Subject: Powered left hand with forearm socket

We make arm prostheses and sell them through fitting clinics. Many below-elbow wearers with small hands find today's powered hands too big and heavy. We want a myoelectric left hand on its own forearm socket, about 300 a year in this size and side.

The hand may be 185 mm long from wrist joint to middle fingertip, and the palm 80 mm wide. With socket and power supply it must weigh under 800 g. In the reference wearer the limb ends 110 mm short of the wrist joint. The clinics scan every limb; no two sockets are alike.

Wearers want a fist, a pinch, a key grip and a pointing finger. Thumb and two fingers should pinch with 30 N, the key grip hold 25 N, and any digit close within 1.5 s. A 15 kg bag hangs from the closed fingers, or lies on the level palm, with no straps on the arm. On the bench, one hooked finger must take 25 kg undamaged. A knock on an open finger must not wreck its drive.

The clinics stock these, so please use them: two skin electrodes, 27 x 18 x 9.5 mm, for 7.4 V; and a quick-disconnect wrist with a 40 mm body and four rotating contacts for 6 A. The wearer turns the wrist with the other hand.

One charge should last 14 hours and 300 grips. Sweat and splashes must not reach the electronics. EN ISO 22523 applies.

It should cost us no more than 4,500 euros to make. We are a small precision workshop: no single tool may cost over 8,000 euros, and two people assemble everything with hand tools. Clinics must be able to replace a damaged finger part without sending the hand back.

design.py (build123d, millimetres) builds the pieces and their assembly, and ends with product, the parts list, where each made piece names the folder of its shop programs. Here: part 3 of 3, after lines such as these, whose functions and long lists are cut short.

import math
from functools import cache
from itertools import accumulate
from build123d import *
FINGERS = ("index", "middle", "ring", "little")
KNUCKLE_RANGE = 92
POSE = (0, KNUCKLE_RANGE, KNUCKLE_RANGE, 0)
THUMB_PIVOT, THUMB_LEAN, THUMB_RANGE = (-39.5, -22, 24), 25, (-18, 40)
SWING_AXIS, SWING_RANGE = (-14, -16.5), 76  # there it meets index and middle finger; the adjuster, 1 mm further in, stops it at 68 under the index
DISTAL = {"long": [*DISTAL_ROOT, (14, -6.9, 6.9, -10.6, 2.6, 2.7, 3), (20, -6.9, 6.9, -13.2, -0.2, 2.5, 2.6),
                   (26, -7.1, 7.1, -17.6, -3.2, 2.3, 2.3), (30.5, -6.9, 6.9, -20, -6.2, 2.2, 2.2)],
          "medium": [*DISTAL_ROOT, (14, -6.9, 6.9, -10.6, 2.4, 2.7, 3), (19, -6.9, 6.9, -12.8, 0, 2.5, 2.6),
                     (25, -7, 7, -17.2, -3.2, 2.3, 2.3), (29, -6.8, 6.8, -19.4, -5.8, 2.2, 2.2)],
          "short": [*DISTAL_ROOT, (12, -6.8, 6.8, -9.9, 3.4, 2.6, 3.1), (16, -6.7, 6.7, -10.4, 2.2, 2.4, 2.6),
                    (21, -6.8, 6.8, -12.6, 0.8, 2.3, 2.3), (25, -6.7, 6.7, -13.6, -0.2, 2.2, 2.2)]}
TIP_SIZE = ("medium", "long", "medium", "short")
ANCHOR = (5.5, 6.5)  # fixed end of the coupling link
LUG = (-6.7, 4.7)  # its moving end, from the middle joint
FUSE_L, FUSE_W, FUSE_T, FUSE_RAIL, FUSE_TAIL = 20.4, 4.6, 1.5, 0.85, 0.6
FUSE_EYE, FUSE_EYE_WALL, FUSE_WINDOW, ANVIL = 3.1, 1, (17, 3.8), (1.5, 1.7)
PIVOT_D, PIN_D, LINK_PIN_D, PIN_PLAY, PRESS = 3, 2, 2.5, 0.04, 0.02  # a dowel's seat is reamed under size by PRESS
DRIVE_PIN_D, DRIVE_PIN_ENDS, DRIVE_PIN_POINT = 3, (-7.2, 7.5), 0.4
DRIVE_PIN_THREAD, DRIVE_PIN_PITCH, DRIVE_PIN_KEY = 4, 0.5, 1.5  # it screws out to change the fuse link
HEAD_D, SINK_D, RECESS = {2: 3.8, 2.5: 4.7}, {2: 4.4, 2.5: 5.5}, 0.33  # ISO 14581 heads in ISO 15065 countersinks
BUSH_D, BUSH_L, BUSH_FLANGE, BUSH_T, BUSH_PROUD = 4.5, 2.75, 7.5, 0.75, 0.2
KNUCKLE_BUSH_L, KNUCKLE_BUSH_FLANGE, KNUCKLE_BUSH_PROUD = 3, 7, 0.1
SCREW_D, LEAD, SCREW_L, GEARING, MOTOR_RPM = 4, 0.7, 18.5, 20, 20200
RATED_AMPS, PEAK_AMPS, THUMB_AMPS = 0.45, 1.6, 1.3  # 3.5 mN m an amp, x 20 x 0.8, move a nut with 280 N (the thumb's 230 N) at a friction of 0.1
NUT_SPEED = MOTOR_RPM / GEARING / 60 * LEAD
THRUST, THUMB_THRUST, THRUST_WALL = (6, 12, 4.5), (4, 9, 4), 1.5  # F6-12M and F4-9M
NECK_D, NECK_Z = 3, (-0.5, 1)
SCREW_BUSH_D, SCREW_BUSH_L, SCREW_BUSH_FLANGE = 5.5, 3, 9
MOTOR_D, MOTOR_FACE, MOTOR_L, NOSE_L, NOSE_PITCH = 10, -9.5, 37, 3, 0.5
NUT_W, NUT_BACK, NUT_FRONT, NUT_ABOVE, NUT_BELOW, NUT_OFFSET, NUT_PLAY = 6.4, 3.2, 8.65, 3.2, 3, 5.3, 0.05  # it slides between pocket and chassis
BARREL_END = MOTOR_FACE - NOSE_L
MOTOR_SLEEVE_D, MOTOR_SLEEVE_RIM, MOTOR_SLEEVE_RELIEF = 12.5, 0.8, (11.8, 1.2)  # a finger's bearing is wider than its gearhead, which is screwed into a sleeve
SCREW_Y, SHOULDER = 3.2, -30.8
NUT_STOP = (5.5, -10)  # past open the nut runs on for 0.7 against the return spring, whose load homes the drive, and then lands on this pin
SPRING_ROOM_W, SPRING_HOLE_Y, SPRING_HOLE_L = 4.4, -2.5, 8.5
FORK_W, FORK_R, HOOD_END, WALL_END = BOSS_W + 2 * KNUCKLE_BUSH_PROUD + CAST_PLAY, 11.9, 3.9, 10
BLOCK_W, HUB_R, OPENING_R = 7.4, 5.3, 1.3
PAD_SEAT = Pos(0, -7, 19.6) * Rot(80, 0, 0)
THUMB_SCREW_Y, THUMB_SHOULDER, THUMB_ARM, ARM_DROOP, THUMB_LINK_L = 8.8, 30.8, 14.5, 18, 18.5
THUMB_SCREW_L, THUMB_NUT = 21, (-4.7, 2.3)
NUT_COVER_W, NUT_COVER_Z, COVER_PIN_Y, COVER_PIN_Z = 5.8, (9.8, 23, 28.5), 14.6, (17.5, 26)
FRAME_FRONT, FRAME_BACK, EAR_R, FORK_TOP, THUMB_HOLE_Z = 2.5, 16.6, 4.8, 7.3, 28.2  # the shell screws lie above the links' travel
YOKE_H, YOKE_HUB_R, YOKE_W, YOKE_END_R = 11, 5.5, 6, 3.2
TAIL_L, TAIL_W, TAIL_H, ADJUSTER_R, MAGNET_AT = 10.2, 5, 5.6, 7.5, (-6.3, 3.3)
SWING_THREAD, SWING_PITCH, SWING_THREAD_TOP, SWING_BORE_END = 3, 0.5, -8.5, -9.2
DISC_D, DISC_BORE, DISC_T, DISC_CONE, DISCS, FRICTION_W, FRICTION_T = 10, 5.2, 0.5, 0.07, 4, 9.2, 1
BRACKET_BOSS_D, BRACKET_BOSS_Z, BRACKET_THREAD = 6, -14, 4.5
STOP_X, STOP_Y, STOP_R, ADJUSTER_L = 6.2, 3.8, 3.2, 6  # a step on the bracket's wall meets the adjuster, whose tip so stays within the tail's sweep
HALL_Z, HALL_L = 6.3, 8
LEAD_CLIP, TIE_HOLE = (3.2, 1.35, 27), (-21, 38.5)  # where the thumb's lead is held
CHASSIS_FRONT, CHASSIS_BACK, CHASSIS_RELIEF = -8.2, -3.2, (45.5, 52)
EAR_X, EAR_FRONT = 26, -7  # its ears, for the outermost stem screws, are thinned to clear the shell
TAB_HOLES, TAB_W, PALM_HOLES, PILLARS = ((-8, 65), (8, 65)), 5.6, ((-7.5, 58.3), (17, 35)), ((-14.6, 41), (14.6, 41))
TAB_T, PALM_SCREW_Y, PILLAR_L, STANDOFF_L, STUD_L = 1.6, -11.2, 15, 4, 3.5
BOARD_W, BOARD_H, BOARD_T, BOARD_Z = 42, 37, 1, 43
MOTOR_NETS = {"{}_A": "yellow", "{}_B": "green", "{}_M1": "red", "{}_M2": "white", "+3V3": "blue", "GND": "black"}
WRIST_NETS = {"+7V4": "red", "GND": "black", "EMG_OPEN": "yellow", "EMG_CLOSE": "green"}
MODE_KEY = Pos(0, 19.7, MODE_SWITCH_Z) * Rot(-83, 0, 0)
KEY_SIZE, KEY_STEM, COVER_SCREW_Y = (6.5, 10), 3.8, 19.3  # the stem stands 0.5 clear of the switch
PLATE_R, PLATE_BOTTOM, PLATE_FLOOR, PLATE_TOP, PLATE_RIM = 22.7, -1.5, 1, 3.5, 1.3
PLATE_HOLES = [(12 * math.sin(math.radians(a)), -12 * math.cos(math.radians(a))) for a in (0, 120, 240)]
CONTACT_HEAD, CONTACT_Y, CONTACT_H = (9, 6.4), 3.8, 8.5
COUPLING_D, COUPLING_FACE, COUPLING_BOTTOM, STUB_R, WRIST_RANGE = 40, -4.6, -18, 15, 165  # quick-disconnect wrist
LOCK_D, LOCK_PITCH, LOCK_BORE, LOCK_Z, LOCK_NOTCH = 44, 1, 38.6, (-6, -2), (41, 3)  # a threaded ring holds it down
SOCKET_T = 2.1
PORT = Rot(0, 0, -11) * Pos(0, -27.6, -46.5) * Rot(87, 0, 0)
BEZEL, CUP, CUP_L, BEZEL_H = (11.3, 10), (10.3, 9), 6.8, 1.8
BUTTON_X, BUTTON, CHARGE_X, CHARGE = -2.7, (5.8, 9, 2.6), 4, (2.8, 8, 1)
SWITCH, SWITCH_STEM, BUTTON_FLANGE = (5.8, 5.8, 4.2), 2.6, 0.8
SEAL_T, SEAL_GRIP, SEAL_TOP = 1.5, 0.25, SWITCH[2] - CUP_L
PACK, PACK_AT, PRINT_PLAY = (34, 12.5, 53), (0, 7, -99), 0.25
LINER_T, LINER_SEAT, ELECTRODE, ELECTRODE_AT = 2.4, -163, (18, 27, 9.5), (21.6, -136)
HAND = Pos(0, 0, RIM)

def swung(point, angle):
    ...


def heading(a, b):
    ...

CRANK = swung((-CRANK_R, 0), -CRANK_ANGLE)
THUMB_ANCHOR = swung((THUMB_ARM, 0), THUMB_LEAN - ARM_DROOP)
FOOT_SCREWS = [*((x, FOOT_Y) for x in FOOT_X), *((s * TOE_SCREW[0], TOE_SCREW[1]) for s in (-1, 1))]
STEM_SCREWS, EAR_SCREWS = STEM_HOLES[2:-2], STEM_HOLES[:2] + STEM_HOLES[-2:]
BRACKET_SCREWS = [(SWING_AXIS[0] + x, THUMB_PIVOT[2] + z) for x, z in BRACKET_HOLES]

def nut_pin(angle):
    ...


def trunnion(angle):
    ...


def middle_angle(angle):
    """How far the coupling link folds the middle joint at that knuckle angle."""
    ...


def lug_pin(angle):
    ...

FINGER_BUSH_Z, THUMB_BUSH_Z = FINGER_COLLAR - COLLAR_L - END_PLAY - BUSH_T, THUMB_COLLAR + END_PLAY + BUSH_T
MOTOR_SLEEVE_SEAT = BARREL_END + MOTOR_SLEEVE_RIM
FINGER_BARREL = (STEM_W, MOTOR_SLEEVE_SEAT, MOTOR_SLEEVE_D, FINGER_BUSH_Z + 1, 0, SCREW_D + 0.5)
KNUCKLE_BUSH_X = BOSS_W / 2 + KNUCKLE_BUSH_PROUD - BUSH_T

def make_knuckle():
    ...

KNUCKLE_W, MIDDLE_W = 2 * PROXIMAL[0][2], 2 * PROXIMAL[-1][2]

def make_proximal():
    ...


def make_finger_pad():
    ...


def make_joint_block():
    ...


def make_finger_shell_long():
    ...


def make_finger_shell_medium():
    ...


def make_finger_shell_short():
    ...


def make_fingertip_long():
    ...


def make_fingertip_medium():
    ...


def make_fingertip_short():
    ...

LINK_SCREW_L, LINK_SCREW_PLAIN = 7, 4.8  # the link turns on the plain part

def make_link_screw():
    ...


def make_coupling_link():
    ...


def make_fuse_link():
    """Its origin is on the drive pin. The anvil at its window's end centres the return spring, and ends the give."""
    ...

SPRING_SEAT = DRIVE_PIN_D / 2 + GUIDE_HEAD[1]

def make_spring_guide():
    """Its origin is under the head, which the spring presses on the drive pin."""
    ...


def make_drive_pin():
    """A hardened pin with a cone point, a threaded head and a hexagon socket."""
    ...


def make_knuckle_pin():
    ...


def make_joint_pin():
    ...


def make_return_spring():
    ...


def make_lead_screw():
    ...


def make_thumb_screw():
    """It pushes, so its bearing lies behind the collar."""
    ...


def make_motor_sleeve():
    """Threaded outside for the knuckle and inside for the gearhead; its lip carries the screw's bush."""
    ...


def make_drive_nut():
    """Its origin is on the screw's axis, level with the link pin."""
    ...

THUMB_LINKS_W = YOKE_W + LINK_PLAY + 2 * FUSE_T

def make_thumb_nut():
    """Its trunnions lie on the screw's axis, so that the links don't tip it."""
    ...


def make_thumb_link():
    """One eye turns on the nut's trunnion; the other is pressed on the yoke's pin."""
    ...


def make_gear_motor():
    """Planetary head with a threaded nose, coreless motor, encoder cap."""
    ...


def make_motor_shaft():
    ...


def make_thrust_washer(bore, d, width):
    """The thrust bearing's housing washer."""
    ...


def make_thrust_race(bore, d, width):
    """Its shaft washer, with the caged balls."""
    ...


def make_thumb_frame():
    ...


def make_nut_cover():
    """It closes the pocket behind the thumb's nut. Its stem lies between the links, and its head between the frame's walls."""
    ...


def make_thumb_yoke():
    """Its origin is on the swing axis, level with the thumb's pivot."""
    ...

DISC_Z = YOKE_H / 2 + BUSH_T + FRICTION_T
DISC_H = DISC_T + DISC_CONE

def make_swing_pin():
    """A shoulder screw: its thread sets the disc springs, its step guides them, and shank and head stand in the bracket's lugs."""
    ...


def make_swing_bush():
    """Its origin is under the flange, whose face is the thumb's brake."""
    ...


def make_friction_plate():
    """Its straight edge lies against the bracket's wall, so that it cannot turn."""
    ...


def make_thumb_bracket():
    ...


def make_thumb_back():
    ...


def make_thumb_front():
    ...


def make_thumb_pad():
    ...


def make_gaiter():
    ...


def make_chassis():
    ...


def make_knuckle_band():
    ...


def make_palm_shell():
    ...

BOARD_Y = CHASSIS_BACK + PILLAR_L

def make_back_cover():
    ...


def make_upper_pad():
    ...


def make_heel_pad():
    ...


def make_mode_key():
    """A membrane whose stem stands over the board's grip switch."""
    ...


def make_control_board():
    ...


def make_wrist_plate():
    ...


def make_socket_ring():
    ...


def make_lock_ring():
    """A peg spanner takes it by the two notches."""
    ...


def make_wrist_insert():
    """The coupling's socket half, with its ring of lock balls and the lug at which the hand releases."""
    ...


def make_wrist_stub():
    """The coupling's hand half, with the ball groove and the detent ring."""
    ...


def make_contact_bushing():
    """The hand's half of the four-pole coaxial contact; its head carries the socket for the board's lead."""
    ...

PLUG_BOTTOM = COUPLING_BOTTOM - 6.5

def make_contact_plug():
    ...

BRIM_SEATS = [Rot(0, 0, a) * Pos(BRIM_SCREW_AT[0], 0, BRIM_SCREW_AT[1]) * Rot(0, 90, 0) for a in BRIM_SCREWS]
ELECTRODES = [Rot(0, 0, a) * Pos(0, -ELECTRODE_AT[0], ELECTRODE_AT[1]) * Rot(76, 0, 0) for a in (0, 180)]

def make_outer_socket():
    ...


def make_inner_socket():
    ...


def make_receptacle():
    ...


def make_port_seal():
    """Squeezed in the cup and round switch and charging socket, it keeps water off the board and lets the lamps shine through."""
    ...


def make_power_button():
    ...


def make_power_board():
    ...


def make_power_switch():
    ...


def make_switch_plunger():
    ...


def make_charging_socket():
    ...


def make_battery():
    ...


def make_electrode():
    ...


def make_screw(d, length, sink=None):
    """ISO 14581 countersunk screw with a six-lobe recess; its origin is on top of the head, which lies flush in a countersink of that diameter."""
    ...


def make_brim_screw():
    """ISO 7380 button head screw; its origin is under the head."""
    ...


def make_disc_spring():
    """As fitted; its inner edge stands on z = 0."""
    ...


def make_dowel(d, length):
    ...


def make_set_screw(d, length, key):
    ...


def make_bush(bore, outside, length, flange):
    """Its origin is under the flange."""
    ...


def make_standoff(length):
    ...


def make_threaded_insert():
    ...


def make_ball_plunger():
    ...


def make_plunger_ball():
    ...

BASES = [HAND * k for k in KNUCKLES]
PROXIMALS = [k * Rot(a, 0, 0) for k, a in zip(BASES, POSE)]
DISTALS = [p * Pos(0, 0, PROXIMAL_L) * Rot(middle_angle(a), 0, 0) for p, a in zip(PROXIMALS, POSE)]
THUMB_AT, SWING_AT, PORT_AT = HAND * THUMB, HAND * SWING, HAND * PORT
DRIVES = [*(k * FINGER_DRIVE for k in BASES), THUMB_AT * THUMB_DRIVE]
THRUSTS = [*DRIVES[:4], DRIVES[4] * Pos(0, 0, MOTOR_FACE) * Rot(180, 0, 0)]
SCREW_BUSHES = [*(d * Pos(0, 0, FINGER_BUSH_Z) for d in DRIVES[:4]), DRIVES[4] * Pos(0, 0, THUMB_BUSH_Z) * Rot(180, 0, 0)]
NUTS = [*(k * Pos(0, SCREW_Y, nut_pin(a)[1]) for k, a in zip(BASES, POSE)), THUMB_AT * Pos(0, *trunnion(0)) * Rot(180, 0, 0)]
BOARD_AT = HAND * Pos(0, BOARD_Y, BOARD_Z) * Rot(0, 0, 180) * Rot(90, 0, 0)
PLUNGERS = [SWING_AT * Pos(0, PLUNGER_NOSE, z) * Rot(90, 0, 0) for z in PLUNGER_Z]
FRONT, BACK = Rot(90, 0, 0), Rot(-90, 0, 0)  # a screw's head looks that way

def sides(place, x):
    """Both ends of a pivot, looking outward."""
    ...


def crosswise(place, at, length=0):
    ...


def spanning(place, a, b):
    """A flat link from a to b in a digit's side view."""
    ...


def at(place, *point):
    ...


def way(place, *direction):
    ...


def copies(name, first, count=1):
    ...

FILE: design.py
if __name__ == "__main__":
    knuckle, proximal, finger_pad, joint_block = make_knuckle(), make_proximal(), make_finger_pad(), make_joint_block()
    shell_medium, tip_medium = make_finger_shell_medium(), make_fingertip_medium()
    coupling_link, fuse_link, knuckle_pin, joint_pin = make_coupling_link(), make_fuse_link(), make_knuckle_pin(), make_joint_pin()
    spring, disc_spring, brim_screw = make_return_spring(), make_disc_spring(), make_brim_screw()
    gear_motor, motor_shaft, lead_screw, drive_nut = make_gear_motor(), make_motor_shaft(), make_lead_screw(), make_drive_nut()
    thrust_washer, thrust_race, motor_sleeve, spring_guide = make_thrust_washer(*THRUST), make_thrust_race(*THRUST), make_motor_sleeve(), make_spring_guide()
    screw_bush = make_bush(SCREW_D, SCREW_BUSH_D, SCREW_BUSH_L, SCREW_BUSH_FLANGE)
    knuckle_bush = make_bush(PIVOT_D, BUSH_D, KNUCKLE_BUSH_L, KNUCKLE_BUSH_FLANGE)
    joint_bush, swing_bush = make_bush(PIVOT_D, BUSH_D, BUSH_L, BUSH_FLANGE), make_swing_bush()
    m2 = {length: make_screw(2, length) for length in (4, 5, 6, 8)}
    m25 = {length: make_screw(2.5, length) for length in (6, 8)}
    dowel, cover_pin, link_pin = make_dowel(PIN_D, 10), make_dowel(PIN_D, 14), make_dowel(LINK_PIN_D, 6)
    pillar, standoff, electrode = make_standoff(PILLAR_L), make_standoff(STANDOFF_L), make_electrode()
    insert, thumb_link, drive_pin = make_threaded_insert(), make_thumb_link(), make_drive_pin()
    ball_plunger, plunger_ball, link_screw = make_ball_plunger(), make_plunger_ball(), make_link_screw()
    fuses = [spanning(k, swung(CRANK, a), nut_pin(a)) for k, a in zip(BASES, POSE)]

    assembly = Compound(children=[
        HAND * make_outer_socket(),  # Outer socket-1
        HAND * make_inner_socket(),  # Inner socket-1
        *[HAND * seat * Pos(0, 0, -SOCKET_T - 0.05) * insert for seat in BRIM_SEATS],  # Threaded insert
        *[HAND * seat * brim_screw for seat in BRIM_SEATS],  # Brim screw
        *[HAND * seat * electrode for seat in ELECTRODES],  # Electrode
        HAND * Pos(PACK_AT) * make_battery(),  # Battery-1
        PORT_AT * make_receptacle(),  # Receptacle-1
        PORT_AT * Pos(0, 0, SEAL_TOP - SEAL_T) * make_port_seal(),  # Port seal-1
        PORT_AT * Pos(BUTTON_X, 0) * make_power_button(),  # Power button-1
        PORT_AT * Pos(0, 0, -CUP_L - BOARD_T) * make_power_board(),  # Power board-1
        PORT_AT * Pos(BUTTON_X, 0, -CUP_L) * make_power_switch(),  # Power switch-1
        PORT_AT * Pos(BUTTON_X, 0, -BUTTON_FLANGE) * make_switch_plunger(),  # Switch plunger-1
        PORT_AT * Pos(CHARGE_X, 0, -CUP_L) * make_charging_socket(),  # Charging socket-1
        HAND * make_socket_ring(),  # Socket ring-1
        HAND * make_wrist_insert(),  # Wrist insert-1
        HAND * make_lock_ring(),  # Lock ring-1
        HAND * make_contact_plug(),  # Contact plug-1
        HAND * make_wrist_stub(),  # Wrist stub-1
        HAND * make_contact_bushing(),  # Contact bushing-1
        HAND * make_wrist_plate(),  # Wrist plate-1
        *[HAND * Pos(x, y, PLATE_FLOOR) * m25[6] for x, y in PLATE_HOLES],  # Wrist screw
        HAND * make_chassis(),  # Chassis-1
        *[HAND * Pos(x, y, PLATE_BOTTOM) * Rot(180, 0, 0) * m25[8] for x, y in FOOT_SCREWS],  # Foot screw
        HAND * make_knuckle_band(),  # Knuckle band-1
        *[HAND * Pos(x, CHASSIS_FRONT - TAB_T, z) * FRONT * m2[5] for x, z in TAB_HOLES],  # Band screw
        HAND * make_palm_shell(),  # Palm shell-1
        *[HAND * Pos(x, PALM_SCREW_Y, z) * FRONT * m2[6] for x, z in PALM_HOLES],  # Palm screw
        HAND * make_upper_pad(),  # Upper pad-1
        HAND * make_heel_pad(),  # Heel pad-1
        HAND * make_back_cover(),  # Back cover-1
        HAND * MODE_KEY * make_mode_key(),  # Mode key-1
        *[HAND * Pos(x, COVER_SCREW_Y, z) * BACK * m2[5] for x, z in PILLARS],  # Cover screw
        BOARD_AT * make_control_board(),  # Control board-1
        *[HAND * Pos(x, CHASSIS_BACK, z) * BACK * pillar for x, z in PILLARS],  # Pillar
        *[HAND * Pos(x, BOARD_Y + BOARD_T, z) * BACK * standoff for x, z in PILLARS],  # Standoff
        *[k * knuckle for k in BASES],  # Knuckle
        *[HAND * Pos(x, CHASSIS_FRONT, z) * FRONT * m2[8] for x, z in STEM_SCREWS],  # Stem screw
        *[HAND * Pos(x, EAR_FRONT, z) * FRONT * m2[6] for x, z in EAR_SCREWS],  # Ear screw
        *[s * knuckle_bush for k in BASES for s in sides(k, KNUCKLE_BUSH_X)],  # Knuckle bush
        *[p * proximal for p in PROXIMALS],  # Proximal segment
        *[p * PAD_SEAT * finger_pad for p in PROXIMALS],  # Finger pad
        *[crosswise(p, (0, 0)) * knuckle_pin for p in PROXIMALS],  # Knuckle pin
        *[s * m2[4] for p in PROXIMALS for s in sides(p, KNUCKLE_W / 2)],  # Knuckle screw
        *[crosswise(p, CRANK) * drive_pin for p in PROXIMALS],  # Drive pin
        *[d * joint_block for d in DISTALS],  # Joint block
        *[crosswise(d, (0, 0)) * joint_pin for d in (*DISTALS, THUMB_AT)],  # Joint pin
        *[s * m2[4] for d in (*DISTALS, THUMB_AT) for s in sides(d, MIDDLE_W / 2)],  # Joint screw
        *[s * joint_bush for d in DISTALS for s in sides(d, BLOCK_W / 2 + BUSH_PROUD - BUSH_T)],  # Joint bush
        *[s * joint_bush for s in sides(THUMB_AT, YOKE_W / 2 + BUSH_PROUD - BUSH_T)],  # Joint bush
        *[sides(d * Pos(0, *LUG), BLOCK_W / 2)[0] * link_screw for d in DISTALS],  # Link screw
        *[d * shell_medium for d in DISTALS[::2]],  # Finger shell medium
        DISTALS[1] * make_finger_shell_long(),  # Finger shell long-1
        DISTALS[3] * make_finger_shell_short(),  # Finger shell short-1
        *[d * tip_medium for d in DISTALS[::2]],  # Fingertip medium
        DISTALS[1] * make_fingertip_long(),  # Fingertip long-1
        DISTALS[3] * make_fingertip_short(),  # Fingertip short-1
        *[spanning(k, ANCHOR, lug_pin(a)) * coupling_link for k, a in zip(BASES, POSE)],  # Coupling link
        *[crosswise(k, ANCHOR, 10) * dowel for k in BASES],  # Anchor pin
        *[crosswise(k, NUT_STOP, 10) * dowel for k in BASES],  # Stop pin
        *[f * Pos(SPRING_SEAT) * Rot(0, 90, 0) * spring for f in fuses],  # Return spring
        *[f * Pos(SPRING_SEAT) * Rot(0, 90, 0) * spring_guide for f in fuses],  # Spring guide
        *[f * fuse_link for f in fuses],  # Fuse link
        *[d * gear_motor for d in DRIVES],  # Gear motor
        *[d * motor_shaft for d in DRIVES],  # Motor shaft
        *[d * lead_screw for d in DRIVES[:4]],  # Lead screw
        DRIVES[4] * make_thumb_screw(),  # Thumb screw-1
        *[d * motor_sleeve for d in DRIVES[:4]],  # Motor sleeve
        *[b * screw_bush for b in SCREW_BUSHES],  # Screw bush
        *[t * thrust_washer for t in THRUSTS[:4]],  # Thrust washer
        *[t * thrust_race for t in THRUSTS[:4]],  # Thrust race
        THRUSTS[4] * make_thrust_washer(*THUMB_THRUST),  # Thumb thrust washer-1
        THRUSTS[4] * make_thrust_race(*THUMB_THRUST),  # Thumb thrust race-1
        *[n * drive_nut for n in NUTS[:4]],  # Drive nut
        *[crosswise(n, (-NUT_OFFSET, 0), 6) * link_pin for n in NUTS[:4]],  # Link pin
        NUTS[4] * make_thumb_nut(),  # Thumb nut-1

        crosswise(THUMB_AT, THUMB_ANCHOR, 10) * dowel,  # Yoke pin-1
        *[spanning(THUMB_AT * Pos(s * (THUMB_LINKS_W - FUSE_T) / 2), trunnion(0), THUMB_ANCHOR) * thumb_link for s in (-1, 1)],  # Thumb link
        THUMB_AT * make_thumb_frame(),  # Thumb frame-1
        THUMB_AT * make_nut_cover(),  # Nut cover-1
        *[crosswise(THUMB_AT, (COVER_PIN_Y, z), 14) * cover_pin for z in COVER_PIN_Z],  # Cover pin
        THUMB_AT * make_thumb_back(),  # Thumb back shell-1
        THUMB_AT * make_thumb_front(),  # Thumb front shell-1
        THUMB_AT * make_thumb_pad(),  # Thumb pad-1
        *[s * m2[4] for s in sides(THUMB_AT * Pos(0, THUMB_SCREW_Y, THUMB_HOLE_Z), 8.8)],  # Shell screw
        SWING_AT * make_thumb_yoke(),  # Thumb yoke-1
        SWING_AT * make_thumb_bracket(),  # Thumb bracket-1
        *[HAND * Pos(x, CHASSIS_BACK, z) * BACK * m2[8] for x, z in BRACKET_SCREWS],  # Bracket screw
        SWING_AT * make_swing_pin(),  # Swing pin-1
        SWING_AT * Pos(0, 0, DISC_Z - FRICTION_T / 2) * make_friction_plate(),  # Friction plate-1
        *[SWING_AT * Pos(0, 0, DISC_Z + (k + k % 2) * DISC_H) * Rot(180 * (k % 2), 0, 0) * disc_spring for k in range(DISCS)],  # Disc spring
        *[SWING_AT * Rot(a, 0, 0) * Pos(0, 0, YOKE_H / 2) * swing_bush for a in (0, 180)],  # Swing bush
        SWING_AT * Rot(0, 0, -SWING_RANGE) * Pos(ADJUSTER_R, STOP_Y - ADJUSTER_L) * FRONT * make_set_screw(3, ADJUSTER_L, 1.5),  # Thumb adjuster-1
        *[p * ball_plunger for p in PLUNGERS],  # Ball plunger
        *[p * plunger_ball for p in PLUNGERS],  # Plunger ball
        SWING_AT * Pos(*MAGNET_AT, YOKE_H / 2 - 1) * make_dowel(3, 1),  # Magnet-1
        SWING_AT * Pos(*MAGNET_AT, HALL_Z) * make_dowel(3, HALL_L),  # Hall switch-1
        HAND * make_gaiter(),  # Gaiter-1
    ])

    def made(folder, material, finish, **more):
        return {"folder": folder, "material": material, "finish": finish, **more}

    def bought(name, material, finish, grams, *threads):
        return {"bought": name, "material": material, "finish": finish, "grams": grams, **({"threads": list(threads)} if threads else {})}

    def thread(male, d, pitch, start, end):
        return {"male": male, "d": d, "pitch": pitch, "from": list(start), "to": list(end)}

    def screw(d, length, grade="stainless A2", material="stainless steel 304", finish="stainless steel"):
        return bought(f"ISO 14581 M{d}x{length} countersunk screw, {grade}, with locking patch", material, finish, round(d * d * (length + 1) / 190, 2),
                      thread(True, d, {2: 0.4, 2.5: 0.45}[d], (0, 0, (d - SINK_D[d]) / 2), (0, 0, -length)))

    # Link screws, drive pins, swing pin, adjuster, plungers, lock ring, motor sleeves and the gearheads' noses go in with removable threadlocker;
    # lead screws, nuts and link eyes are greased.
    ALUMINIUM, STAINLESS, RUBBER = "aluminium 7075-T6", "stainless steel 304", "rubber NBR"
    BLACK, WHITE, PALE, GREY = "#101012 paint", "#ececec paint", "#d0cfcd", "#a3a2a0"
    MOTOR = "coreless DC gear motor 10 x 24, 7.4 V, 1.6 A peak, planetary gearhead 20:1, 1010 rpm, two-channel encoder"
    WRIST = "quick-disconnect wrist coupling with ball lock and sprung detent ring, 1 N m"
    BEARING, THUMB_BEARING = "thrust ball bearing F6-12M 6x12x4.5, 1.6 kN static", "thrust ball bearing F4-9M 4x9x4"
    PLUNGER, PUSH_SWITCH = "ball plunger M4 x 9, slot, steel, heavy spring, 12 to 22 N", "latching push switch 5.8 x 5.8, sealed, surface mount, 30 V 0.1 A"
    pieces = {
        "Outer socket": made("outer_socket", "PA12", WHITE),
        "Inner socket": made("inner_socket", "PA12", "#e3ded2 plastic"),
        "Receptacle": made("receptacle", "PA12", "#c2ab9b paint"),
        "Power button": made("power_button", "resin", "#7fb5a2 plastic"),
        "Power board": made("power_board", "FR4", "green plastic"),
        "Socket ring": made("socket_ring", "aluminium 6061-T6", "black anodised aluminium",
                            threads=[thread(False, LOCK_D, LOCK_PITCH, *[(0, 0, z) for z in LOCK_Z])]),
        "Lock ring": made("lock_ring", "aluminium 6061-T6", "black anodised aluminium", threads=[thread(True, LOCK_D, LOCK_PITCH, *[(0, 0, z) for z in LOCK_Z])]),
        "Port seal": made("port_seal", "silicone", "clear"),
        "Wrist plate": made("wrist_plate", ALUMINIUM, "black anodised aluminium"),
        "Chassis": made("chassis", ALUMINIUM, "anodised aluminium"),
        "Knuckle band": made("knuckle_band", "PA12", WHITE),
        "Palm shell": made("palm_shell", "PA12", BLACK),
        "Back cover": made("back_cover", "PA12", BLACK),
        "Upper pad": made("upper_pad", RUBBER, GREY + " rubber"),
        "Heel pad": made("heel_pad", RUBBER, GREY + " rubber"),
        "Mode key": made("mode_key", RUBBER, "#55565a rubber"),
        "Control board": made("control_board", "FR4", "green plastic"),
        "Knuckle": made("knuckle", ALUMINIUM, "anodised aluminium",
                        threads=[thread(False, MOTOR_SLEEVE_D, NOSE_PITCH, *[(0, SCREW_Y, SHOULDER + z) for z in (MOTOR_SLEEVE_SEAT, FINGER_BARREL[3])])]),
        "Motor sleeve": made("motor_sleeve", ALUMINIUM, "anodised aluminium",
                             threads=[thread(True, MOTOR_SLEEVE_D, NOSE_PITCH, (0, 0, MOTOR_SLEEVE_SEAT + MOTOR_SLEEVE_RELIEF[1]), (0, 0, FINGER_BUSH_Z))]),
        "Proximal segment": made("proximal", "aluminium A356", BLACK,  # LM25, which the foundry heat-treats
                                 threads=[thread(False, DRIVE_PIN_THREAD, DRIVE_PIN_PITCH, (FORK_W / 2, *CRANK), (DRIVE_PIN_ENDS[1], *CRANK))]),
        "Drive pin": made("drive_pin", "tool steel O1", "nickel steel",
                          threads=[thread(True, DRIVE_PIN_THREAD, DRIVE_PIN_PITCH, (0, 0, FORK_W / 2), (0, 0, DRIVE_PIN_ENDS[1]))]),
        "Finger pad": made("finger_pad", RUBBER, GREY + " rubber"),
        "Joint block": made("joint_block", ALUMINIUM, "anodised aluminium"),
        "Knuckle pin": made("knuckle_pin", "stainless steel 420", "stainless steel"),
        "Joint pin": made("joint_pin", "stainless steel 303", "stainless steel"),
        **{f"Finger shell {size}": made(f"finger_shell_{size}", "PA12", PALE + " plastic") for size in DISTAL},
        **{f"Fingertip {size}": made(f"fingertip_{size}", RUBBER, PALE + " rubber") for size in DISTAL},
        "Link screw": made("link_screw", "free-cutting steel 11SMnPb30", "nickel steel",
                           threads=[thread(True, PIN_D, 0.4, (0, 0, -LINK_SCREW_PLAIN), (0, 0, -LINK_SCREW_L))]),
        "Coupling link": made("coupling_link", "stainless spring steel 301", "stainless steel"),  # hard strip, so that a pull doesn't straighten its dog-leg
        "Fuse link": made("fuse_link", "phosphor bronze", "bronze"),
        "Thumb link": made("thumb_link", "brass C260", "brass"),
        "Return spring": made("return_spring", "spring steel", "zinc steel"),
        "Spring guide": made("spring_guide", "stainless steel 303", "stainless steel"),
        **{name: made(folder, "stainless steel 303", "stainless steel", threads=[thread(True, SCREW_D, LEAD, (0, 0, NECK_Z[1]), (0, 0, length))])
           for name, folder, length in (("Lead screw", "lead_screw", SCREW_L), ("Thumb screw", "thumb_screw", THUMB_SCREW_L))},
        **{name: made(folder, "phosphor bronze", "bronze", threads=[thread(False, SCREW_D, LEAD, *[(0, 0, z) for z in ends])])
           for name, folder, ends in (("Drive nut", "drive_nut", (-NUT_BELOW, NUT_ABOVE)), ("Thumb nut", "thumb_nut", THUMB_NUT))},
        "Thumb frame": made("thumb_frame", ALUMINIUM, "anodised aluminium"),
        "Nut cover": made("nut_cover", ALUMINIUM, "anodised aluminium"),
        "Thumb yoke": made("thumb_yoke", ALUMINIUM, "anodised aluminium"),
        "Thumb bracket": made("thumb_bracket", ALUMINIUM, "anodised aluminium",
                              threads=[thread(False, SWING_THREAD, SWING_PITCH, (0, 0, SWING_BORE_END - 1), (0, 0, BRACKET_BOSS_Z))]),
        "Swing pin": made("swing_pin", "stainless steel 303", "stainless steel",
                          threads=[thread(True, SWING_THREAD, SWING_PITCH, (0, 0, SWING_THREAD_TOP - 2 * SWING_PITCH), (0, 0, BRACKET_BOSS_Z))]),
        "Swing bush": made("swing_bush", "phosphor bronze", "bronze"),
        "Friction plate": made("friction_plate", STAINLESS, "stainless steel"),
        "Thumb back shell": made("thumb_back", "PA12", BLACK),
        "Thumb front shell": made("thumb_front", "PA12", BLACK),
        "Thumb pad": made("thumb_pad", RUBBER, PALE + " rubber"),
        "Gaiter": made("gaiter", "rubber CR", "#1c1c1e rubber"),
        "Gear motor": bought(MOTOR, "mild steel", "nickel steel", 17, thread(True, MOTOR_D, NOSE_PITCH, (0, 0, MOTOR_FACE), (0, 0, BARREL_END))),
        "Motor shaft": bought(MOTOR, STAINLESS, "stainless steel", 0.1),
        "Thrust washer": bought(BEARING, "bearing steel 100Cr6", "hardened steel", 0.8),
        "Thrust race": bought(BEARING, "bearing steel 100Cr6", "hardened steel", 1.4),
        "Thumb thrust washer": bought(THUMB_BEARING, "bearing steel 100Cr6", "hardened steel", 0.4),
        "Thumb thrust race": bought(THUMB_BEARING, "bearing steel 100Cr6", "hardened steel", 0.7),
        "Screw bush": bought("flanged composite bush 4 x 5.5 x 3, flange 9, bronze and PTFE", "phosphor bronze", "bronze", 0.5),
        "Knuckle bush": bought("flanged composite bush 3 x 4.5 x 3, flange 7, bronze and PTFE", "phosphor bronze", "bronze", 0.35),
        "Disc spring": {**bought("disc spring DIN 2093 A, 10 x 5.2 x 0.5, 325 N", "spring steel", "phosphated steel", 0.22), "flexible": True},
        "Joint bush": bought("flanged plain bush 3 x 4.5 x 2.75, flange 7.5, plastic", "PA6", "dark grey plastic", 0.06),
        "Wrist insert": bought(WRIST, "aluminium 6061-T6", "aluminium", 38, thread(False, 12, 1, (0, 0, COUPLING_BOTTOM), (0, 0, -15.5))),
        "Wrist stub": bought(WRIST, "aluminium 6061-T6", "stainless steel", 28,
                             *[thread(False, 2.5, 0.45, (x, y, PLATE_BOTTOM), (x, y, PLATE_BOTTOM - 5)) for x, y in PLATE_HOLES]),
        "Contact plug": bought("coaxial wrist slip ring contact, plug half, 4 poles, 6 A", "PA6", "black plastic", 7, thread(True, 12, 1, (0, 0, COUPLING_BOTTOM), (0, 0, -15.5))),
        "Contact bushing": bought("coaxial wrist slip ring contact, socket half, 4 poles, 6 A", "PA6", "black plastic", 3),
        "Battery": bought("lithium polymer battery pack 2S 603450, 7.4 V 1200 mAh, high-rate cells, 6 A continuous, with 8 A protection, balancer, resettable fuse and thermistor",
                          "PVC", "blue plastic", 50),  # a fitter may lay its two cells apart
        "Electrode": bought("myoelectric sensor electrode with amplifier, 27 x 18 x 9.5, 7.4 V, titanium contacts", "ABS", "#c2ab9b plastic", 4.5),
        "Power switch": bought(PUSH_SWITCH, "PA6", "black plastic", 0.3),
        "Switch plunger": bought(PUSH_SWITCH, "PA6", "white plastic", 0.03),
        "Charging socket": bought("magnetic charging socket, 2 poles, 12 V 2 A", "PA6", "black plastic", 0.6),
        "Hall switch": bought("Hall sensor switch, barrel 3 x 8, 3.3 V, with leads", STAINLESS, "stainless steel", 0.2),
        "Ball plunger": bought(PLUNGER, "mild steel", "blackened steel", 0.67, thread(True, 4, 0.7, (0, 0, -9), (0, 0, 0))),
        "Threaded insert": {"bought": "INSERT M3x4"}, "Brim screw": {"bought": "ISO7380 M3x6"},
        "Plunger ball": bought(PLUNGER, "hardened steel", "hardened steel", 0.06),
        **{name: bought(f"hexagon standoff M2 x {length}, male and female, brass", "brass C360", "brass", round(length * 0.07, 1),
                        thread(True, 2, 0.4, (0, 0, 0), (0, 0, -STUD_L)), thread(False, 2, 0.4, (0, 0, length), (0, 0, length - STUD_L + 0.5)))
           for name, length in (("Pillar", PILLAR_L), ("Standoff", STANDOFF_L))},
        "Knuckle screw": screw(2, 4), "Joint screw": screw(2, 4), "Stem screw": screw(2, 8), "Ear screw": screw(2, 6),
        "Bracket screw": screw(2, 8), "Band screw": screw(2, 5), "Shell screw": screw(2, 4), "Palm screw": screw(2, 6), "Cover screw": screw(2, 5),
        "Wrist screw": screw(2.5, 6), "Foot screw": screw(2.5, 8, "class 10.9, zinc flake", "hardened steel", "zinc steel"),
        "Thumb adjuster": {"bought": f"ISO4026 M3x{ADJUSTER_L}"}, "Magnet": {"bought": "MAGNET 3x1"},
        "Anchor pin": {"bought": "ISO2338 2x10"}, "Stop pin": {"bought": "ISO2338 2x10"}, "Yoke pin": {"bought": "ISO2338 2x10"}, "Cover pin": {"bought": "ISO2338 2x14"},
        "Link pin": bought("hardened dowel pin 2.5 m6 x 6, steel, ISO 8734", "hardened steel", "hardened steel", 0.23),
    }

    bodies = {"socket": [], "button": ["Power button-1", "Switch plunger-1"], "palm": [
        "Wrist stub-1", "Contact bushing-1", "Wrist plate-1", "Chassis-1", "Knuckle band-1", "Palm shell-1", "Back cover-1", "Upper pad-1", "Heel pad-1",
        "Mode key-1", "Control board-1", "Thumb bracket-1", "Swing pin-1", "Hall switch-1", "Gaiter-1", *copies("Ball plunger", 1, 2), *copies("Wrist screw", 1, 3),
        *copies("Foot screw", 1, len(FOOT_SCREWS)), *copies("Band screw", 1, 2), *copies("Palm screw", 1, 2), *copies("Cover screw", 1, 2), *copies("Pillar", 1, 2),
        *copies("Standoff", 1, 2), *copies("Stem screw", 1, len(STEM_SCREWS)), *copies("Ear screw", 1, len(EAR_SCREWS)), *copies("Bracket screw", 1, 3),
        "Friction plate-1", *copies("Disc spring", 1, DISCS)]}
    joints = [{"name": "wrist", "type": "hinge", "on": "socket", "moves": "palm", "at": at(HAND, 0, 0, -9), "axis": [0, 0, 1],
               "range": [-WRIST_RANGE, WRIST_RANGE], "holds_by": ["Wrist insert-1", "Wrist stub-1"]},
              {"name": "power", "type": "slide", "on": "socket", "moves": "button", "at": at(PORT_AT, BUTTON_X, 0, -3), "axis": way(PORT, 0, 0, -1),
               "range": [0, round(CUP_L - BUTTON_FLANGE - SWITCH[2], 1)], "holds_by": ["Power switch-1", "Switch plunger-1"]}]
    # The palm's pads are self-adhesive, and are peeled off to reach the screws under them
    joins = [[a, b, "glue"] for a, b in (
        ("Socket ring-1", "Outer socket-1"), ("Receptacle-1", "Outer socket-1"), ("Power board-1", "Receptacle-1"), ("Power button-1", "Switch plunger-1"),
        ("Upper pad-1", "Palm shell-1"), ("Heel pad-1", "Palm shell-1"), ("Mode key-1", "Back cover-1"), ("Hall switch-1", "Thumb bracket-1"),
        ("Magnet-1", "Thumb yoke-1"), ("Thumb front shell-1", "Thumb back shell-1"), ("Thumb pad-1", "Thumb front shell-1"))]
    joins += [["Battery-1", "Outer socket-1", "snap"], ["Gaiter-1", "Palm shell-1", "snap"], ["Gaiter-1", "Back cover-1", "snap"], ["Gaiter-1", "Thumb back shell-1", "press"],
              *[["Yoke pin-1", c, "press"] for c in copies("Thumb link", 1, 2)]]
    joins += [["Power switch-1", "Power board-1", "solder"], ["Charging socket-1", "Power board-1", "solder"],
              *[[c, "Inner socket-1", "press"] for c in copies("Threaded insert", 1, len(BRIM_SEATS))], ["Port seal-1", "Receptacle-1", "press"],
              *[[c, "Inner socket-1", "glue"] for c in copies("Electrode", 1, 2)],  # bedded in silicone, which seals their windows against sweat
              *[[c, "Thumb yoke-1", "press"] for c in (*copies("Swing bush", 1, 2), *copies("Joint bush", 9, 2))]]
    loops, couples, drives, return_springs, covers, units = [], [], [], [], [], {}
    tools = [{"on": "Chassis-1", "at": at(HAND, 0, -25, 72), "payload_kg": 15},  # a bag's handle: it lies in the closed fingers, which the locked screws hold
             {"on": "Thumb pad-1", "at": at(THUMB_AT, 0, -2.8, 75), "payload_kg": 2.6}]  # key grip

    def put(names, direction, travel, **more):
        return {"put": [names] if isinstance(names, str) else names, "from": direction, "travel": travel, **more}

    def moves(place, *steps):
        return [[round(math.hypot(*step) * v, 3) for v in way(place, *step)] for step in steps]

    def from_both_sides(place, *names, first):
        return [put([f"{name}-{first + k}" for name in names], way(place, s, 0, 0), 8) for k, s in enumerate((-1, 1))]

    def hinge(name, on, moves, place, point=(0, 0), **more):
        joints.append({"name": name, "type": "hinge", "on": on, "moves": moves, "at": at(place, 0, *point), "axis": way(place, 1, 0, 0), **more})

    def add_drive(n, digit, carrier, spindle, bearing, nut, stroke, turn, peak, amps):
        """Gear motor, lead screw and nut of one digit; gives the steps that build the motor and its screw in."""
        place, bush, motor = DRIVES[n - 1], f"Screw bush-{n}", [f"Gear motor-{n}", f"Motor shaft-{n}"]
        bodies[carrier] += [motor[0], bearing[1], bush]
        bodies[f"{digit} screw"], bodies[f"{digit} nut"] = [spindle, motor[1], bearing[0]], [nut]
        joints.append({"name": f"{digit} nut", "type": "slide", "on": carrier, "moves": f"{digit} nut", "at": at(NUTS[n - 1], 0, 0, 0), "axis": way(place, 0, 0, 1), "range": stroke})
        joints.append({"name": f"{digit} screw", "type": "hinge", "on": carrier, "moves": f"{digit} screw", "at": at(place, 0, 0, MOTOR_FACE), "axis": way(place, 0, 0, 1)})
        couples.append({"follows": f"{digit} screw", "drive": f"{digit} nut", "ratio": -360 / LEAD, "between": [spindle, nut]})
        # The motor is switched off once a grip is made, so a held load never asks for its rated torque
        drives.append({"joint": digit, "by": motor, "rated": round(peak * RATED_AMPS / amps, 2), "peak": peak, "speed": round(turn * NUT_SPEED / (stroke[1] - stroke[0]))})
        ahead, behind = way(place, 0, 0, 1), way(place, 0, 0, -1)
        stack = (f"Motor sleeve-{n}", bush, spindle, bearing) if digit in FINGERS else (bearing, spindle)
        return [{"group": f"{digit} drive", "steps": [{"put": motor}, *(put(names, ahead, 25) for names in stack)]}, put(f"@{digit} drive", behind, 36)]

    stem_screws = [*copies("Ear screw", 1, 2), *copies("Stem screw", 1, len(STEM_SCREWS)), *copies("Ear screw", 3, 2)]
    for i, finger in enumerate(FINGERS):
        n, pair, pose, base, near, far = i + 1, 2 * i + 1, POSE[i], BASES[i], PROXIMALS[i], DISTALS[i]
        size = f"{TIP_SIZE[i]}-{TIP_SIZE[:n].count(TIP_SIZE[i])}"
        cover, tip, coil = f"Finger shell {size}", f"Fingertip {size}", f"Return spring-{n}"
        bodies["palm"] += [f"Knuckle-{n}", f"Motor sleeve-{n}", f"Anchor pin-{n}", f"Stop pin-{n}", *copies("Knuckle bush", pair, 2)]
        bodies[f"{finger} proximal"] = [f"Proximal segment-{n}", f"Finger pad-{n}", f"Knuckle pin-{n}", f"Joint pin-{n}", f"Drive pin-{n}",
                                        *copies("Knuckle screw", pair, 2), *copies("Joint screw", pair, 2)]
        bodies[f"{finger} distal"] = [f"Joint block-{n}", f"Link screw-{n}", cover, tip, *copies("Joint bush", pair, 2)]
        bodies[f"{finger} coupling link"], bodies[f"{finger} fuse link"] = [f"Coupling link-{n}"], [f"Fuse link-{n}", coil, f"Spring guide-{n}"]
        joins += [[f"Finger pad-{n}", f"Proximal segment-{n}", "glue"], [cover, f"Joint block-{n}", "glue"],
                  [tip, cover, "glue"], [f"Link pin-{n}", f"Drive nut-{n}", "press"], [f"Screw bush-{n}", f"Motor sleeve-{n}", "press"],
                  [f"Spring guide-{n}", coil, "press"],
                  *[[c, f"Knuckle-{n}", "press"] for c in (f"Anchor pin-{n}", f"Stop pin-{n}", *copies("Knuckle bush", pair, 2))],
                  *[[c, f"Joint block-{n}", "press"] for c in copies("Joint bush", pair, 2)]]
        hinge(finger, "palm", f"{finger} proximal", base, range=[-pose, KNUCKLE_RANGE - pose])
        hinge(f"{finger} middle joint", f"{finger} proximal", f"{finger} distal", far, range=[round(middle_angle(a) - middle_angle(pose), 2) for a in (0, KNUCKLE_RANGE)])
        hinge(f"{finger} coupling link", "palm", f"{finger} coupling link", base, ANCHOR)
        stroke = [round(nut_pin(a)[1] - nut_pin(pose)[1], 2) for a in (KNUCKLE_RANGE, 0)]
        drive_steps = add_drive(n, finger, "palm", f"Lead screw-{n}", [f"Thrust race-{n}", f"Thrust washer-{n}"], f"Drive nut-{n}",
                                stroke, KNUCKLE_RANGE, 1.8, PEAK_AMPS)  # 260 N on the crank, 18 N at the pad
        bodies[f"{finger} nut"].append(f"Link pin-{n}")
        hinge(f"{finger} fuse link", f"{finger} nut", f"{finger} fuse link", base, nut_pin(pose))
        loops += [{"between": [f"{finger} coupling link", f"{finger} distal"], "at": at(far, 0, *LUG), "axis": way(base, 1, 0, 0)},
                  {"between": [f"{finger} fuse link", f"{finger} proximal"], "at": at(near, 0, *CRANK), "axis": way(base, 1, 0, 0)}]
        tools.append({"on": tip, "at": at(far, 0, DISTAL[TIP_SIZE[i]][-2][3], DISTAL[TIP_SIZE[i]][-2][0]), "payload_kg": 1.7})
        return_springs.append({"copy": coil, "from": [f"{finger} proximal", at(near, 0, *CRANK)], "to": [f"{finger} fuse link", at(fuses[i], FUSE_WINDOW[0], 0, 0)]})
        side, up = way(base, 1, 0, 0), way(base, 0, 0, 1)
        tilted = {"turn": {"at": at(base, 0, 0, 0), "axis": side, "angle": 4.4}, "path": moves(near, (0, 0, 56))}
        over_link = tilted if pose else {"path": moves(near, (0, -18, 56))}
        tilt = heading(nut_pin(pose), swung(CRANK, pose)) - 90
        upright = {"at": at(fuses[i], FUSE_L + (SPRING_HOLE_Y - nut_pin(pose)[0]) / math.sin(math.radians(tilt)), 0, 0), "axis": side, "angle": round(-tilt, 2)}
        units[finger] = [
            {"group": f"{finger} finger", "steps": [
                {"put": [f"Knuckle-{n}"]}, put(f"Stop pin-{n}", side, 12), put(f"Drive nut-{n}", [0, -1, 0], 20), *drive_steps,
                *from_both_sides(base, "Knuckle bush", first=pair),
                {"group": f"{finger} fuse", "steps": [
                    {"put": [f"Fuse link-{n}"]}, {"group": f"{finger} spring", "steps": [{"put": [f"Spring guide-{n}"]}, put(coil, way(fuses[i], 1, 0, 0), 12)]},
                    {"put": [f"@{finger} spring"], "path": moves(fuses[i], (0, 0, 6))}]},
                {"put": [f"@{finger} fuse"], "turn": upright, "path": moves(base, (0, 0, 44))},
                put(f"Link pin-{n}", side, 12), put(f"Coupling link-{n}", up, 16), put(f"Anchor pin-{n}", side, 12),
                {"put": [f"Proximal segment-{n}"], **over_link},
                {"group": f"{finger} block", "steps": [{"put": [f"Joint block-{n}"]}, *from_both_sides(base, "Joint bush", first=pair)]},
                put(f"@{finger} block", way(near, 0, 0, 1), 20), put(f"Link screw-{n}", way(base, -1, 0, 0), 12),
                put([f"Knuckle pin-{n}", f"Joint pin-{n}", f"Drive pin-{n}"], side, 18), *from_both_sides(base, "Knuckle screw", "Joint screw", first=pair),
                put(f"Finger pad-{n}", way(near, 0, -1, 0), 5)]},
            put(f"@{finger} finger", up, 95), put(stem_screws[4 * i:4 * n], [0, -1, 0], 14)]
        covers += [{"group": f"{finger} cover", "steps": [{"put": [cover]}, put(tip, way(far, 0, -0.45, 1), 38)]},
                   {"put": [f"@{finger} cover"], "path": moves(far, (0, 1.6, 7.2), (0, 30, 3))}]

    bodies["thumb yoke"] = ["Thumb yoke-1", "Thumb adjuster-1", "Magnet-1", *copies("Swing bush", 1, 2), *copies("Joint bush", 9, 2)]
    bodies["thumb"] = ["Thumb frame-1", "Thumb back shell-1", "Thumb front shell-1", "Thumb pad-1", "Joint pin-5", *copies("Joint screw", 9, 2), *copies("Shell screw", 1, 2),
                       "Nut cover-1", *copies("Cover pin", 1, 2)]
    joins += [[c, "Thumb frame-1", "press"] for c in ("Screw bush-5", *copies("Cover pin", 1, 2))]
    bodies["thumb link"] = [*copies("Thumb link", 1, 2), "Yoke pin-1"]
    joints.append({"name": "thumb swing", "type": "hinge", "on": "palm", "moves": "thumb yoke", "at": at(SWING_AT, 0, 0, 0), "axis": [0, 0, 1],
                   "range": [0, SWING_RANGE], "holds_by": ["Plunger ball-1", "Thumb yoke-1"]})
    for k, place in enumerate(PLUNGERS, 1):
        bodies[f"detent ball {k}"] = [f"Plunger ball-{k}"]
        joints.append({"name": f"detent {k}", "type": "slide", "on": "palm", "moves": f"detent ball {k}", "at": at(place, 0, 0, 0), "axis": [0, 1, 0], "range": [0, 0.8]})
    hinge("thumb", "thumb yoke", "thumb", THUMB_AT, range=list(THUMB_RANGE))
    stroke = [round(trunnion(0)[1] - trunnion(a)[1], 2) for a in THUMB_RANGE]
    drive_steps = add_drive(5, "thumb", "thumb", "Thumb screw-1", ["Thumb thrust race-1", "Thumb thrust washer-1"], "Thumb nut-1",
                            stroke, THUMB_RANGE[1] - THUMB_RANGE[0], 3, THUMB_AMPS)
    hinge("thumb link", "thumb nut", "thumb link", THUMB_AT, trunnion(0))
    loops.append({"between": ["thumb link", "thumb yoke"], "at": at(THUMB_AT, 0, *THUMB_ANCHOR), "axis": [0, 1, 0]})
    thumb_up = way(THUMB_AT, 0, 0, 1)

    order = [
        {"put": ["Outer socket-1"]}, put("Socket ring-1", [0, 0, 1], 18),
        {"group": "receptacle", "steps": [
            {"put": ["Power board-1"]}, put(["Power switch-1", "Switch plunger-1", "Charging socket-1"], way(PORT, 0, 0, 1), 5),
            put("Port seal-1", way(PORT, 0, 0, 1), 7), put("Power button-1", way(PORT, 0, 0, 1), 5), put("Receptacle-1", way(PORT, 0, 0, 1), 12)]},
        put("@receptacle", way(PORT, 0, 0, 1), 12), put("Battery-1", [0, 0, -1], 150),
        {"group": "liner", "steps": [
            {"put": ["Inner socket-1"]},
            *[put(f"{name}-{k}", way(seat, 0, 0, 1), 12) for name, seats in (("Threaded insert", BRIM_SEATS), ("Electrode", ELECTRODES)) for k, seat in enumerate(seats, 1)]]},
        put("@liner", [0, 0, -1], 90), *[put(f"Brim screw-{k + 1}", way(seat, 0, 0, 1), 8) for k, seat in enumerate(BRIM_SEATS)],
        {"group": "wrist", "steps": [{"put": ["Wrist insert-1", "Wrist stub-1"]}, put("Contact plug-1", [0, 0, -1], 16), put("Contact bushing-1", [0, 0, 1], 16)]},
        put("@wrist", [0, 0, 1], 30), put("Lock ring-1", [0, 0, 1], 20),
        {"group": "frame", "steps": [
            {"put": ["Chassis-1"]}, put("Thumb bracket-1", [0, -1, 0], 10), put([*copies("Bracket screw", 1, 3)], [0, 1, 0], 10), put("Hall switch-1", [0, 0, 1], 8),
            put("Wrist plate-1", [0, 0, -1], 10), put(copies("Foot screw", 1, len(FOOT_SCREWS)), [0, 0, -1], 10)]},
        put("@frame", [0, 0, 1], 20), put(copies("Wrist screw", 1, 3), [0, 0, 1], 10),
        {"group": "thumb", "steps": [
            {"put": ["Thumb frame-1"]}, put("Screw bush-5", thumb_up, 16),
            {"group": "yoke", "steps": [
                {"put": ["Thumb yoke-1"]}, put(["Swing bush-1", "Magnet-1"], [0, 0, 1], 8), put("Swing bush-2", [0, 0, -1], 8),
                *from_both_sides(THUMB_AT, "Joint bush", first=9), put("Thumb adjuster-1", [*swung((0, -1), -SWING_RANGE), 0], 12),
                put("Yoke pin-1", [0, -1, 0], 10), put("Thumb link-1", [0, -1, 0], 8), put("Thumb nut-1", [0, 1, 0], 8), put("Thumb link-2", [0, 1, 0], 8)]},
            put("@yoke", way(THUMB_AT, 0, 0, -1), 34), put("Joint pin-5", [0, 1, 0], 14), *from_both_sides(THUMB_AT, "Joint screw", first=9), *drive_steps,
            put("Nut cover-1", way(THUMB_AT, 0, 1, 0), 8), put(copies("Cover pin", 1, 2), way(THUMB_AT, 1, 0, 0), 16),
            put("Thumb back shell-1", thumb_up, 60), *from_both_sides(THUMB_AT, "Shell screw", first=1),
            put("Thumb front shell-1", thumb_up, 40), put("Thumb pad-1", way(THUMB_AT, 0, -1, 1), 25)]},
        put("@thumb", [0, -1, 0], 20), put("Friction plate-1", [0, -1, 0], 14), *[put(f"Disc spring-{k}", [0, -1, 0], 12) for k in range(1, DISCS + 1)],
        put("Swing pin-1", [0, 0, 1], 30), *[put([f"Ball plunger-{k}", f"Plunger ball-{k}"], [0, 1, 0], 12) for k in (1, 2)],
        put("Knuckle band-1", [0, 0, 1], 20), put(copies("Band screw", 1, 2), [0, -1, 0], 8),
        *units["index"], *units["little"], put("Palm shell-1", [0, -1, 0], 50), put(copies("Palm screw", 1, 2), [0, -1, 0], 14),
        *units["middle"], *units["ring"], put(["Upper pad-1", "Heel pad-1"], [0, -1, 0], 10), *covers,
        put(copies("Pillar", 1, 2), [0, 1, 0], 22), put("Control board-1", [0, 1, 0], 15), put(copies("Standoff", 1, 2), [0, 1, 0], 10),
        {"group": "back", "steps": [{"put": ["Back cover-1"]}, put("Mode key-1", way(MODE_KEY, 0, 0, 1), 8)]},
        put("@back", [0, 1, 0], 35), put(copies("Cover screw", 1, 2), [0, 1, 0], 10), put("Gaiter-1", thumb_up, 110)]

    # Rails: BAT, 7.4 V from the pack, 5.3 A peak, through the power board's fuse and MOSFET, becomes +7V4 for the wrist contact and the five
    # bridges (DRV8231A, limited to 1.6 A, the thumb's to 1.3); EMG_SUPPLY, through a 100 mA fuse, for both electrodes; +3V3, 50 mA, from the
    # control board's regulator. VIN, from a 9 V adapter, charges the pack to 8.4 V at 0.3 A under its thermistor's watch, and holds the MOSFET off.
    # The controller shares 5.2 A among the motors for the half second that ends a grip: that warms their 1 A plugs and wires by 6 K.
    # Control board: J1 to J4 finger motors and encoders, J5 thumb motor and encoder, J6 thumb position switch, J7 wrist lead.
    # The screws lock themselves, so there are no brakes; the power button cuts all drives.
    DOWNWARD, MOTOR_END = [0, 0, -1], MOTOR_FACE - MOTOR_L

    def through(place, *points):
        return [at(place, *p) for p in points]

    def motor_lead(n, digit, after, run, **more):
        return {"name": f"{digit.capitalize()} motor lead", "after": after, "runs": [["motor", *run, "board"]], **more,
                "ends": {"motor": {"on": f"Gear motor-{n}", "by": "lead", "at": at(DRIVES[n - 1], 0, 0, MOTOR_END), "out": way(DRIVES[n - 1], 0, 0, -1)},
                         "board": {"board": "Control board-1", "ref": f"J{n}", "keyed": "numbered sleeves", "after": "Control board-1"}},
                "wires": [[net.format(digit.upper()), f"motor.{pin}", f"board.{pin}", f"AWG32 silicone {colour}", RATED_AMPS if "_M" in net else 0.01]
                          for pin, (net, colour) in enumerate(MOTOR_NETS.items(), 1)]}

    def wires(a, b, size, *nets):
        return [[net, f"{a}.{pin}", f"{b}.{pin}", f"{size} {colour}", amps] for pin, (net, colour, amps) in enumerate(nets, 1)]

    def wrist_socket(kind, x, y, row):
        return {"on": "Contact plug-1", "by": kind, "at": at(HAND, x, y, PLUG_BOTTOM), "out": DOWNWARD, "row": row}

    harnesses = [
        *[motor_lead(i + 1, finger, "Control board-1", [29, at(HAND, x, 8.6, 5)]) for i, (finger, x) in enumerate(zip(FINGERS, (-16.8, -6.5, 6.5, 16.8)))],
        motor_lead(5, "thumb", "Thumb back shell-1",  # it lies inside the thumb before the front shell is bonded on
                   [68, *through(THUMB_AT, (1.6, 6, 81), (3.8, 3, 75), (4, 3, 55), (4, 2.2, 38)), "thumb",
                    60, *through(HAND, (-44, -17, 34), (-35, -11, 27), (-27, -7.5, 31)), "chassis", 30, *through(HAND, (-28.3, 0, 42.5), (-26.5, 10.5, 45))],
                   holds={"thumb": {"by": "Thumb back shell-1", "at": at(THUMB_AT, *LEAD_CLIP), "along": thumb_up},
                          "chassis": {"tie": "Chassis-1", "at": at(HAND, TIE_HOLE[0] - 4.2, -6.8, TIE_HOLE[1]), "along": [-0.15, 0.3, 1], "after": "Swing pin-1"}}),
        {"name": "Thumb switch lead", "after": "Control board-1",
         "ends": {"switch": {"on": "Hall switch-1", "by": "lead", "at": at(SWING_AT, *MAGNET_AT, HALL_Z + HALL_L), "out": [0, 0, 1]},
                  "board": {"board": "Control board-1", "ref": "J6"}},
         "runs": [["switch", 50, *through(HAND, (-21, -11.5, 42), (-27.5, -6.5, 48), (-31, 2, 54), (-30, 11, 57)), "board"]],
         "wires": wires("switch", "board", "AWG32 silicone", ("+3V3", "blue", 0.01), ("GND", "black", 0.01), ("OPPOSED", "yellow", 0.01))},
        {"name": "Wrist lead", "after": "Control board-1",
         "ends": {"board": {"board": "Control board-1", "ref": "J7", "out": [0, -1, 0]},
                  "wrist": {"on": "Contact bushing-1", "by": "Nano-Fit 2x2", "at": at(HAND, 0, CONTACT_Y + CONTACT_HEAD[1] / 2, 4.8), "out": [0, 1, 0], "row": [1, 0, 0]}},
         "runs": [["board", 45, *through(HAND, (0, 7.5, 29), (0, 10, 20), (0, 18, 12)), "wrist"]],
         "wires": wires("board", "wrist", "AWG24 PTFE", *[(net, colour, 0.01 if "EMG" in net else 1.8) for net, colour in WRIST_NETS.items()])},
        {"name": "Supply lead", "after": "@receptacle",
         "ends": {"board": {"board": "Power board-1", "ref": "J2", "out": way(PORT, 0, 0, -1)}, "wrist": wrist_socket("Nano-Fit 3", 0, -5, [1, 0, 0])},
         "runs": [["board", 75, *through(HAND, (6, -13, -62), (3, -4, -62)), "wrist"]],
         "wires": wires("board", "wrist", "AWG24 silicone", ("+7V4", "red", 1.8), ("GND", "black", 1.8), ("EMG_SUPPLY", "orange", 0.02))},
        {"name": "Battery lead", "after": "Battery-1",
         "ends": {"pack": {"on": "Battery-1", "by": "Nano-Fit 3", "at": at(HAND * Pos(PACK_AT), -10, -PACK[1] / 2, 8), "out": [0, -1, 0], "row": [1, 0, 0],
                           "keyed": "white housing, keyed against the black one"},
                  "board": {"board": "Power board-1", "ref": "J1", "out": way(PORT, 0, 0, -1)}},
         "runs": [["pack", 70, *through(HAND, (-10, -19, -80), (-11, -8, -60)), "board"]],
         "wires": wires("pack", "board", "AWG24 silicone", ("BAT", "red", 1.8), ("GND", "black", 1.8), ("NTC", "white", 0.01))},
        *[{"name": f"{muscle} electrode lead", "after": "@liner",
           "ends": {"electrode": {"on": f"Electrode-{k + 1}", "by": "lead", "at": at(HAND * ELECTRODES[k], 0, ELECTRODE[1] / 2, 5), "out": way(ELECTRODES[k], 0, 1, 0)},
                    "wrist": {**wrist_socket("PicoBlade 3", *socket, [1, 0, 0]), "keyed": "wire colour"}},
           "runs": [{"via": ["electrode", 145, *through(HAND, *route), "wrist"], "cover": "twisted"}],
           "wires": wires("electrode", "wrist", "AWG26 PTFE", ("EMG_SUPPLY", "red", 0.01), ("GND", "black", 0.01), (net, WRIST_NETS[net], 0.01))}
          for k, (muscle, net, socket, route) in enumerate((("Flexor", "EMG_CLOSE", (8, 0), ((2, -20, -100), (19, -12, -85), (12, -6, -60), (17, 2, -40))),
                                                            ("Extensor", "EMG_OPEN", (0, 8), ((-9, 21, -100), (10, 19, -80), (-9, 18, -60), (0, 18, -42)))))]]

    opened = {**{finger: -pose for finger, pose in zip(FINGERS, POSE)}, "thumb": THUMB_RANGE[0]}

    product = {
        "name": "Myoelectric prosthetic hand on its forearm socket",
        "yearly": 300,  # of this size and side
        "pieces": pieces, "bodies": bodies, "joins": joins, "joints": joints, "loops": loops, "couples": couples, "drives": drives,
        "springs": return_springs, "order": order, "harnesses": harnesses,
        "followers": [{"joint": f"detent {k}", "between": [f"Plunger ball-{k}", "Thumb yoke-1"], "toward": -1} for k in (1, 2)],
        "limbs": [{"name": "mode key", "of": "Mode key-1", "box": [[-3.5, -3.5, -5], [3.5, 3.5, 1.3]], "at": at(HAND * MODE_KEY, 0, 4.5, 0.4),
                   "axis": [1, 0, 0], "range": [0, 14]}],
        "slings": [["Gaiter-1", "palm", "thumb"]],  # a rubber bellows: its pleats pay out over the whole swing
        "bends": [["Gaiter-1", c] for part in ("yoke", "screw", "nut", "link") for c in bodies[f"thumb {part}"]],
        "stops": [{"joint": "thumb swing", "at": 0, "between": ["Thumb yoke-1", "Thumb bracket-1"]},
                  {"joint": "thumb swing", "at": SWING_RANGE, "between": ["Thumb adjuster-1", "Thumb bracket-1"]},
                  *[{"joint": "wrist", "at": s * WRIST_RANGE, "between": ["Wrist stub-1", "Wrist insert-1"]} for s in (-1, 1)]],  # turned further, the hand comes off
        "carries": [{"on": copies("Proximal segment", 2, 2), "newtons": 150, "way": [0, 0, 1]}],  # a bag hooked on the closed fingers
        "tools": tools,
        "show": [{"move": opened, "seconds": 1},
                 {"move": {"thumb swing": SWING_RANGE, "wrist": 35}, "seconds": 0.8},
                 {"move": {"index": 35, "middle": 39 - KNUCKLE_RANGE, "ring": 0, "little": KNUCKLE_RANGE, "thumb": 12}, "seconds": 1},  # tripod grip
                 {"move": opened, "seconds": 1},
                 {"move": {"thumb swing": 0, "wrist": 0}, "seconds": 0.8},
                 {"move": {**{f: opened[f] + KNUCKLE_RANGE for f in FINGERS}, "thumb": 29}, "seconds": 1.1},  # key grip
                 {"move": {"index": 0, "little": 0, "thumb": 0}, "seconds": 1}],
        "stands": False, "mounted": ["Inner socket-1"],
        "spec": {"grams": 680, "volts": 7.4},  # the hand's 415 g, and an estimate of 265 g for the fitted socket
    }
